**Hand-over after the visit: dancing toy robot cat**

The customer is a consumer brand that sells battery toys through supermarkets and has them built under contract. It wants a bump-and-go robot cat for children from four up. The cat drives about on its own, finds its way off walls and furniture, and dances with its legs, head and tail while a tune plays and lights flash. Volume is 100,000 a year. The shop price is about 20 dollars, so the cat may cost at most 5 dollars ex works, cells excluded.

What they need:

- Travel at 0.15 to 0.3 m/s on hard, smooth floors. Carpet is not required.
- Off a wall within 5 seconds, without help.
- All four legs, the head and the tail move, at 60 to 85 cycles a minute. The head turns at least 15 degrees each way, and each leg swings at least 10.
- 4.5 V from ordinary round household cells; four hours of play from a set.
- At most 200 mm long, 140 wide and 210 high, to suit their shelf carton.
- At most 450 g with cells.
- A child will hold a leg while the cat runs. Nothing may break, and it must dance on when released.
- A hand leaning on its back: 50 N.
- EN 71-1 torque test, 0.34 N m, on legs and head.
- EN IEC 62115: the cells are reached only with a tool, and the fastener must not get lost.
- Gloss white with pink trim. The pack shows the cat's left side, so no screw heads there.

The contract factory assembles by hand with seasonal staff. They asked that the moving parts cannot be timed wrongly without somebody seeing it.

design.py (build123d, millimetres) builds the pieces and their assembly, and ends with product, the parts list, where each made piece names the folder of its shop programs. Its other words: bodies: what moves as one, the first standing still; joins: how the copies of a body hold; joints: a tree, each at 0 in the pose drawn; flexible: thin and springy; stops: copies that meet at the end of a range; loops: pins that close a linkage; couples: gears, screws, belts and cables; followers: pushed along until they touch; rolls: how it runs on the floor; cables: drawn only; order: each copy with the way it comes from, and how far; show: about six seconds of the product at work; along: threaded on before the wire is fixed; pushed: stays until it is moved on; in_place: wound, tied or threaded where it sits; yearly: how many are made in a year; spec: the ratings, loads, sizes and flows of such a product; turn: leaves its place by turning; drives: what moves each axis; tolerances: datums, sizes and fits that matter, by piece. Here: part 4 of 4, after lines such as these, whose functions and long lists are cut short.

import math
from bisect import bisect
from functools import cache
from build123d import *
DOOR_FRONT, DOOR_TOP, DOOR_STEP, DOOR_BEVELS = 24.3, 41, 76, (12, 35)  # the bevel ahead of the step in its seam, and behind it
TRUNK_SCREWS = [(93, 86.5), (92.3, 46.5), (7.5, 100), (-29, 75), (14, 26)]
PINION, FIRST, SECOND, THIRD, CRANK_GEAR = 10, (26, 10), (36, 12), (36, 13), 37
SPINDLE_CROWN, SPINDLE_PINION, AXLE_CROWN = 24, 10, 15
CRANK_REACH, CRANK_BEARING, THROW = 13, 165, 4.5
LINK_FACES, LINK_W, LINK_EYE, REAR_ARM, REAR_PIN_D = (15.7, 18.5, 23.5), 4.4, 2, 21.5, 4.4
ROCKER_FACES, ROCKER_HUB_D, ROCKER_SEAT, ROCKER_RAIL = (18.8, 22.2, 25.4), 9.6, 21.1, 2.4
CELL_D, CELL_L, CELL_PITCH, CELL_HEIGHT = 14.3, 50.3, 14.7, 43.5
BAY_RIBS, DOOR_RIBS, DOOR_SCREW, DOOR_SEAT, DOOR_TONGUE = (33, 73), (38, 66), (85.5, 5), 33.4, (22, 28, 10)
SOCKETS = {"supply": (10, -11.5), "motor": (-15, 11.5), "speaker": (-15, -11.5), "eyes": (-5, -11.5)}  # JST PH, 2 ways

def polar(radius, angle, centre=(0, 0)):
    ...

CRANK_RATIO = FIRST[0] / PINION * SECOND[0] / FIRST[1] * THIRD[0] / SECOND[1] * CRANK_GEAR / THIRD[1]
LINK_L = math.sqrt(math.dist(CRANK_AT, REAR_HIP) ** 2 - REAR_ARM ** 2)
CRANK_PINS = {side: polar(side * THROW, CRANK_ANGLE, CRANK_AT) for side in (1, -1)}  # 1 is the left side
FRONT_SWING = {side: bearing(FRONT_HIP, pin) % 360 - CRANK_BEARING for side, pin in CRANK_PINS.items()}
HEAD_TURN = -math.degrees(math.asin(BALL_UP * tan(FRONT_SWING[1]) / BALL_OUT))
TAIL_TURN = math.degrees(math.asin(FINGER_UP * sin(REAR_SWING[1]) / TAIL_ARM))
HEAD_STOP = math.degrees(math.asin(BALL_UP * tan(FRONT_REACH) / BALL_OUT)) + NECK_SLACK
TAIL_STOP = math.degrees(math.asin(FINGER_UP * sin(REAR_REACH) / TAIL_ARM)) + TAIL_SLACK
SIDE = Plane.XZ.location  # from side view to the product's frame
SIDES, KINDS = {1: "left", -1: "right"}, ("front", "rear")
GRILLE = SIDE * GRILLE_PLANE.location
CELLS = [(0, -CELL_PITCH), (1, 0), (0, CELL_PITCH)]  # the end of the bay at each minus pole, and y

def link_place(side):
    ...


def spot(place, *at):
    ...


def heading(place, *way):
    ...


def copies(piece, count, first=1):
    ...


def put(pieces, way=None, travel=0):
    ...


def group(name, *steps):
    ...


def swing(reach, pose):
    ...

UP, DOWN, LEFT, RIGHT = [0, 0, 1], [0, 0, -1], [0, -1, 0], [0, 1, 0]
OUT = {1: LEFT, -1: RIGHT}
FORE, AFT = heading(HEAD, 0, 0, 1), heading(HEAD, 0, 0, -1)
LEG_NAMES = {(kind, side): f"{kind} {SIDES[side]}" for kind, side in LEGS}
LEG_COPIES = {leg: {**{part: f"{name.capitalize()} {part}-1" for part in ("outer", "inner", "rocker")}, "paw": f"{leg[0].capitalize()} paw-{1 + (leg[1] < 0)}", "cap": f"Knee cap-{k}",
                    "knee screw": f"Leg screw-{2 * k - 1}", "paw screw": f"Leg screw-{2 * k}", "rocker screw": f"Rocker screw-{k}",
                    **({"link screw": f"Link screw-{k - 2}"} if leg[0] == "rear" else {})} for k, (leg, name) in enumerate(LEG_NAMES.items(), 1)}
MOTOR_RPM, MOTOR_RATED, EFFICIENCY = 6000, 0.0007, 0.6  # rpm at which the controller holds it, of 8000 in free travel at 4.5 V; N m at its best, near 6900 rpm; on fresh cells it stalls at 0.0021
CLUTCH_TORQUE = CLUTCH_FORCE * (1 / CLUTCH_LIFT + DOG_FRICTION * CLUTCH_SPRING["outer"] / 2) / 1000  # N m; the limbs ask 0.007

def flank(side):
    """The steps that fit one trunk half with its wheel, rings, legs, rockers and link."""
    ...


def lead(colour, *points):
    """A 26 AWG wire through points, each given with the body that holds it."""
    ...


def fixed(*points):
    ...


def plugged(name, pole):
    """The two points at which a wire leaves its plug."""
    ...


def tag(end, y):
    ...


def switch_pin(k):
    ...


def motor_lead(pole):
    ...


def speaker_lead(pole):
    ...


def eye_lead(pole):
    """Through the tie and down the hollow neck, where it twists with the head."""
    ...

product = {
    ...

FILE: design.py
    "stops": [{"joint": joint, "at": at, "between": [post, f"Trunk {name}-1"]} for joint, post, ends in
              (("neck", "Neck post-1", swing(HEAD_STOP, HEAD_TURN)), ("tail", "Tail post-1", swing(TAIL_STOP, TAIL_TURN))) for at, name in zip(ends, SIDES.values())],
    "loops": [
        *({"between": [f"front {name} leg", f"{name} link"], "type": "slot", "at": spot(SIDE, *CRANK_PINS[side], side * sum(ROCKER_FACES[:2]) / 2), "axis": LEFT,
           "along": heading(SIDE, *polar(1, CRANK_BEARING + FRONT_SWING[side]), 0)} for side, name in SIDES.items()),
        *({"between": [f"{name} link", f"rear {name} leg"], "at": spot(link_place(side), LINK_L, 0, (LINK_FACES[1] - LINK_FACES[0]) / 2), "axis": LEFT} for side, name in SIDES.items()),
    ],
    "followers": [{"joint": "neck", "between": ["Neck post-1", "Front left rocker-1"], "pushed": True}, {"joint": "tail", "between": ["Tail post-1", "Rear left rocker-1"], "pushed": True}],
    "couples": [
        {"follows": "third gear", "drive": "crank", "ratio": -CRANK_GEAR / THIRD[1], "between": ["Third gear-1", "Crank gear-1"]},
        {"follows": "second gear", "drive": "third gear", "ratio": -THIRD[0] / SECOND[1], "between": ["Second gear-1", "Third gear-1"]},
        {"follows": "first gear", "drive": "second gear", "ratio": -SECOND[0] / FIRST[1], "between": ["First gear-1", "Second gear-1"]},
        {"follows": "rotor", "drive": "first gear", "ratio": FIRST[0] / PINION, "between": ["Pinion-1", "First gear-1"]},
        {"follows": "spindle", "drive": "second gear", "ratio": SECOND[1] / SPINDLE_CROWN, "between": ["Spindle crown-1", "Second gear-1"]},
        {"follows": "drive wheels", "drive": "spindle", "ratio": SPINDLE_PINION / AXLE_CROWN, "between": ["Axle crown-1", "Spindle pinion-1"]},
    ],

    # The one motor turns the cranks and the spindle. The spindle turns the wheels, or the whole turret when a wall stops them.
    "drives": [{"joint": "crank", "by": ["Motor can-1", "Motor shaft-1"], "rated": round(min(MOTOR_RATED * CRANK_RATIO * EFFICIENCY, CLUTCH_TORQUE), 3),
                "peak": round(CLUTCH_TORQUE, 3), "speed": round(6 * MOTOR_RPM / CRANK_RATIO)}],
    "rolls": {"along": [-1, 0, 0], "driven_by": "drive wheels", "wheels": [["drive wheels", "Tyre-1", "Skid wheel-1"], ["left rear wheel", "Rear wheel-1"], ["right rear wheel", "Rear wheel-2"]]},
    # One rail: three AA cells, 4.5 V. The motor takes 0.17 A running and 0.3 A at a wall or with the clutch slipping; a tune and the lamps add 0.15 A.
    # The 0.5 A slide switch in the red lead cuts everything. On the main board the rail passes a 0.75 A resettable fuse, and Q3, which blocks reversed cells.
    # The controller U1 ramps the motor up through Q4 (plug "motor", 100 nF and a diode across it) and reads its current at the shunt R8:
    # a stall would draw 0.5 to 0.6 A, so above 0.4 A it cuts the motor, and tries again after five seconds.
    # In short pauses U1 also reads the motor's back-voltage, 2.9 V at 6000 rpm, and holds it there; a motor that runs slower gets the full rail.
    # U1 drives the 8 ohm speaker through Q1 (plug "speaker"), three LEDs under the back window, and through Q2 two in the eyes (plug "eyes").
    "cables": [
        lead("red", *fixed(*tag(1, -CELL_PITCH), (82, -12, 61.5), *switch_pin(0)[::-1])),
        lead("red", *fixed(*switch_pin(-1), (82, -5, 66), (70, -8, 75), *plugged("supply", 1)[::-1])),
        lead("black", *fixed(*tag(0, CELL_PITCH), (27, 7, 67), (42, 2, 72), (56, -7, 75), *plugged("supply", -1)[::-1])),
        *(lead(colour, *way(pole)) for way, colours in ((motor_lead, ("red", "blue")), (speaker_lead, ("white", "white")), (eye_lead, ("yellow", "green"))) for pole, colour in zip((1, -1), colours)),
    ],
    "order": [
        group("wheel set", put("Axle-1"), put("Axle crown-1", RIGHT, 12), put("Skid wheel-1", LEFT, 8), put("Drive wheel-1", RIGHT, 8), put("Tyre-1", RIGHT, 6)),
        group("spindle", put("Spindle-1"), put("Spindle pinion-1", DOWN, 8)),
        group("turret", put("Wheel carrier-1"), put("@spindle", DOWN, 45), put("Spindle crown-1", UP, 10), put("@wheel set", DOWN, 15), put("Turret disc-1", DOWN, 12), put(copies("Turret screw", 2), DOWN, 15)),
        group("motor", put(["Motor can-1", "Motor shaft-1"]), put("Pinion-1", DOWN, 8)),
        # The left crank holds the shaft in its bearing while the clutch is stacked on it; the right one then compresses the spring.
        group("gearbox", put("Gearbox left-1"), put(copies("Gear pin", 3), RIGHT, 15), *(put(piece, RIGHT, 25) for piece in ("Second gear-1", "First gear-1", "Third gear-1")),
              put("Crank shaft-1", RIGHT, 30), put("Crank-1", LEFT, 8), put("Crank screw-1", LEFT, 12), put("Crank gear-1", RIGHT, 20), put("Clutch spring-1", RIGHT, 15),
              put("@turret", RIGHT, 35), put("@motor", RIGHT, 25),
              put("Gearbox right-1", RIGHT, 22), put(copies("Gearbox screw", 3), RIGHT, 22), put("Crank-2", RIGHT, 8), put("Crank screw-2", RIGHT, 12)),
        group("head", put("Face shell-1"), put("Visor-1", FORE, 25), put(copies("Visor screw", 2), AFT, 40), put(["Nose-1", "Left inner ear-1", "Right inner ear-1"], FORE, 12),
              put("Eye board-1", AFT, 20), put(copies("Eye screw", 2), AFT, 25), put("Neck post-1", AFT, 25), {**put("Cable tie-1"), "in_place": "tied"},
              put("Head back-1", AFT, 25), put(copies("Head screw", 4), AFT, 55)),
        group("tail", put("Tail post-1"), {**put("Tail-1"), "in_place": "poured"}),  # moulded round its post
        group("grille", put("Chest grille-1"), put([f"Speaker {part}-1" for part in ("basket", "cone", "gasket", "terminals")], heading(GRILLE, 0, 0, -1), 8)),
        *(group(f"{LEG_NAMES[kind, side]} leg", put(parts["outer"]), put(parts["paw"], OUT[-side], 15), put(parts["inner"], OUT[-side], 15),
                put([parts["knee screw"], parts["paw screw"]], OUT[-side], 25), put(parts["cap"], OUT[side], 8)) for (kind, side), parts in LEG_COPIES.items()),
        *(group(f"{name} strut", put(f"Strut-{k}"), put(f"Rear wheel-{k}", OUT[-side], 8), put(f"Wheel pin-{k}", OUT[-side], 12)) for k, (side, name) in enumerate(SIDES.items(), 1)),
        *(group(f"contact {k}", put(plate), put(f"Cell spring-{k}", [1 - 2 * CELLS[k - 1][0], 0, 0], 6)) for k, plate in enumerate(("Bridge plate-1", "Bridge plate-2", "Terminal plate-1"), 1)),
        group("main board", put("Main board-1"), put(copies("Socket", len(SOCKETS)), UP, 8)),
        group("battery box", put("Battery box-1"), put("Door insert-1", UP, 8), *(put(piece, DOWN, 20) for piece in ("@contact 1", "@contact 2", "@contact 3", "Terminal plate-2")),
              put(["Switch body-1", "Switch lever-1"], DOWN, 14), put("@main board", UP, 10), put(copies("Board screw", 2), UP, 12)),
        group("right side", *flank(-1)),
        *flank(1),
        put("@head", RIGHT, 90), put("@gearbox", RIGHT, 50), put("@battery box", RIGHT, 55), put(copies("Plug", len(SOCKETS)), UP, 8),
        put("@grille", RIGHT, 40), put("@tail", RIGHT, 25), put("Back window-1", RIGHT, 40),
        # With the crank pin at its pointer and the right front leg at its forward stop, the right link's funnel catches the pin from 2.7 off.
        put("@right side", RIGHT, 45), put(copies("Trunk screw", len(TRUNK_SCREWS)), RIGHT, 45),
        put(copies("Cell", 3), DOWN, 30),
        {**put("Battery door-1"), "turn": {"at": [DOOR_FRONT, 0, DOOR_TONGUE[1]], "axis": RIGHT, "angle": 8}, "path": [[4, 0, -0.6], [0, 0, -10], [85, 0, 0]]},
        put("Door screw-1", DOWN, 15),
    ],
    "show": [{"light": True, "seconds": 0.5}, {"move": {"crank": 720}, "seconds": 2.4, "steady": True}, {"move": {"turret": 180}, "seconds": 1}, {"move": {"crank": 1440}, "seconds": 2.4, "steady": True}],
    "spec": {"grams": 340, "volts": 4.5,
             "loads": [{"on": "Back window-1", "newtons": 50, "way": DOWN}, *({"joint": joint, "newton_metres": 0.34} for joint in ("front left hip", "rear left hip", "neck"))]},  # a hand; EN 71-1 torque test
}
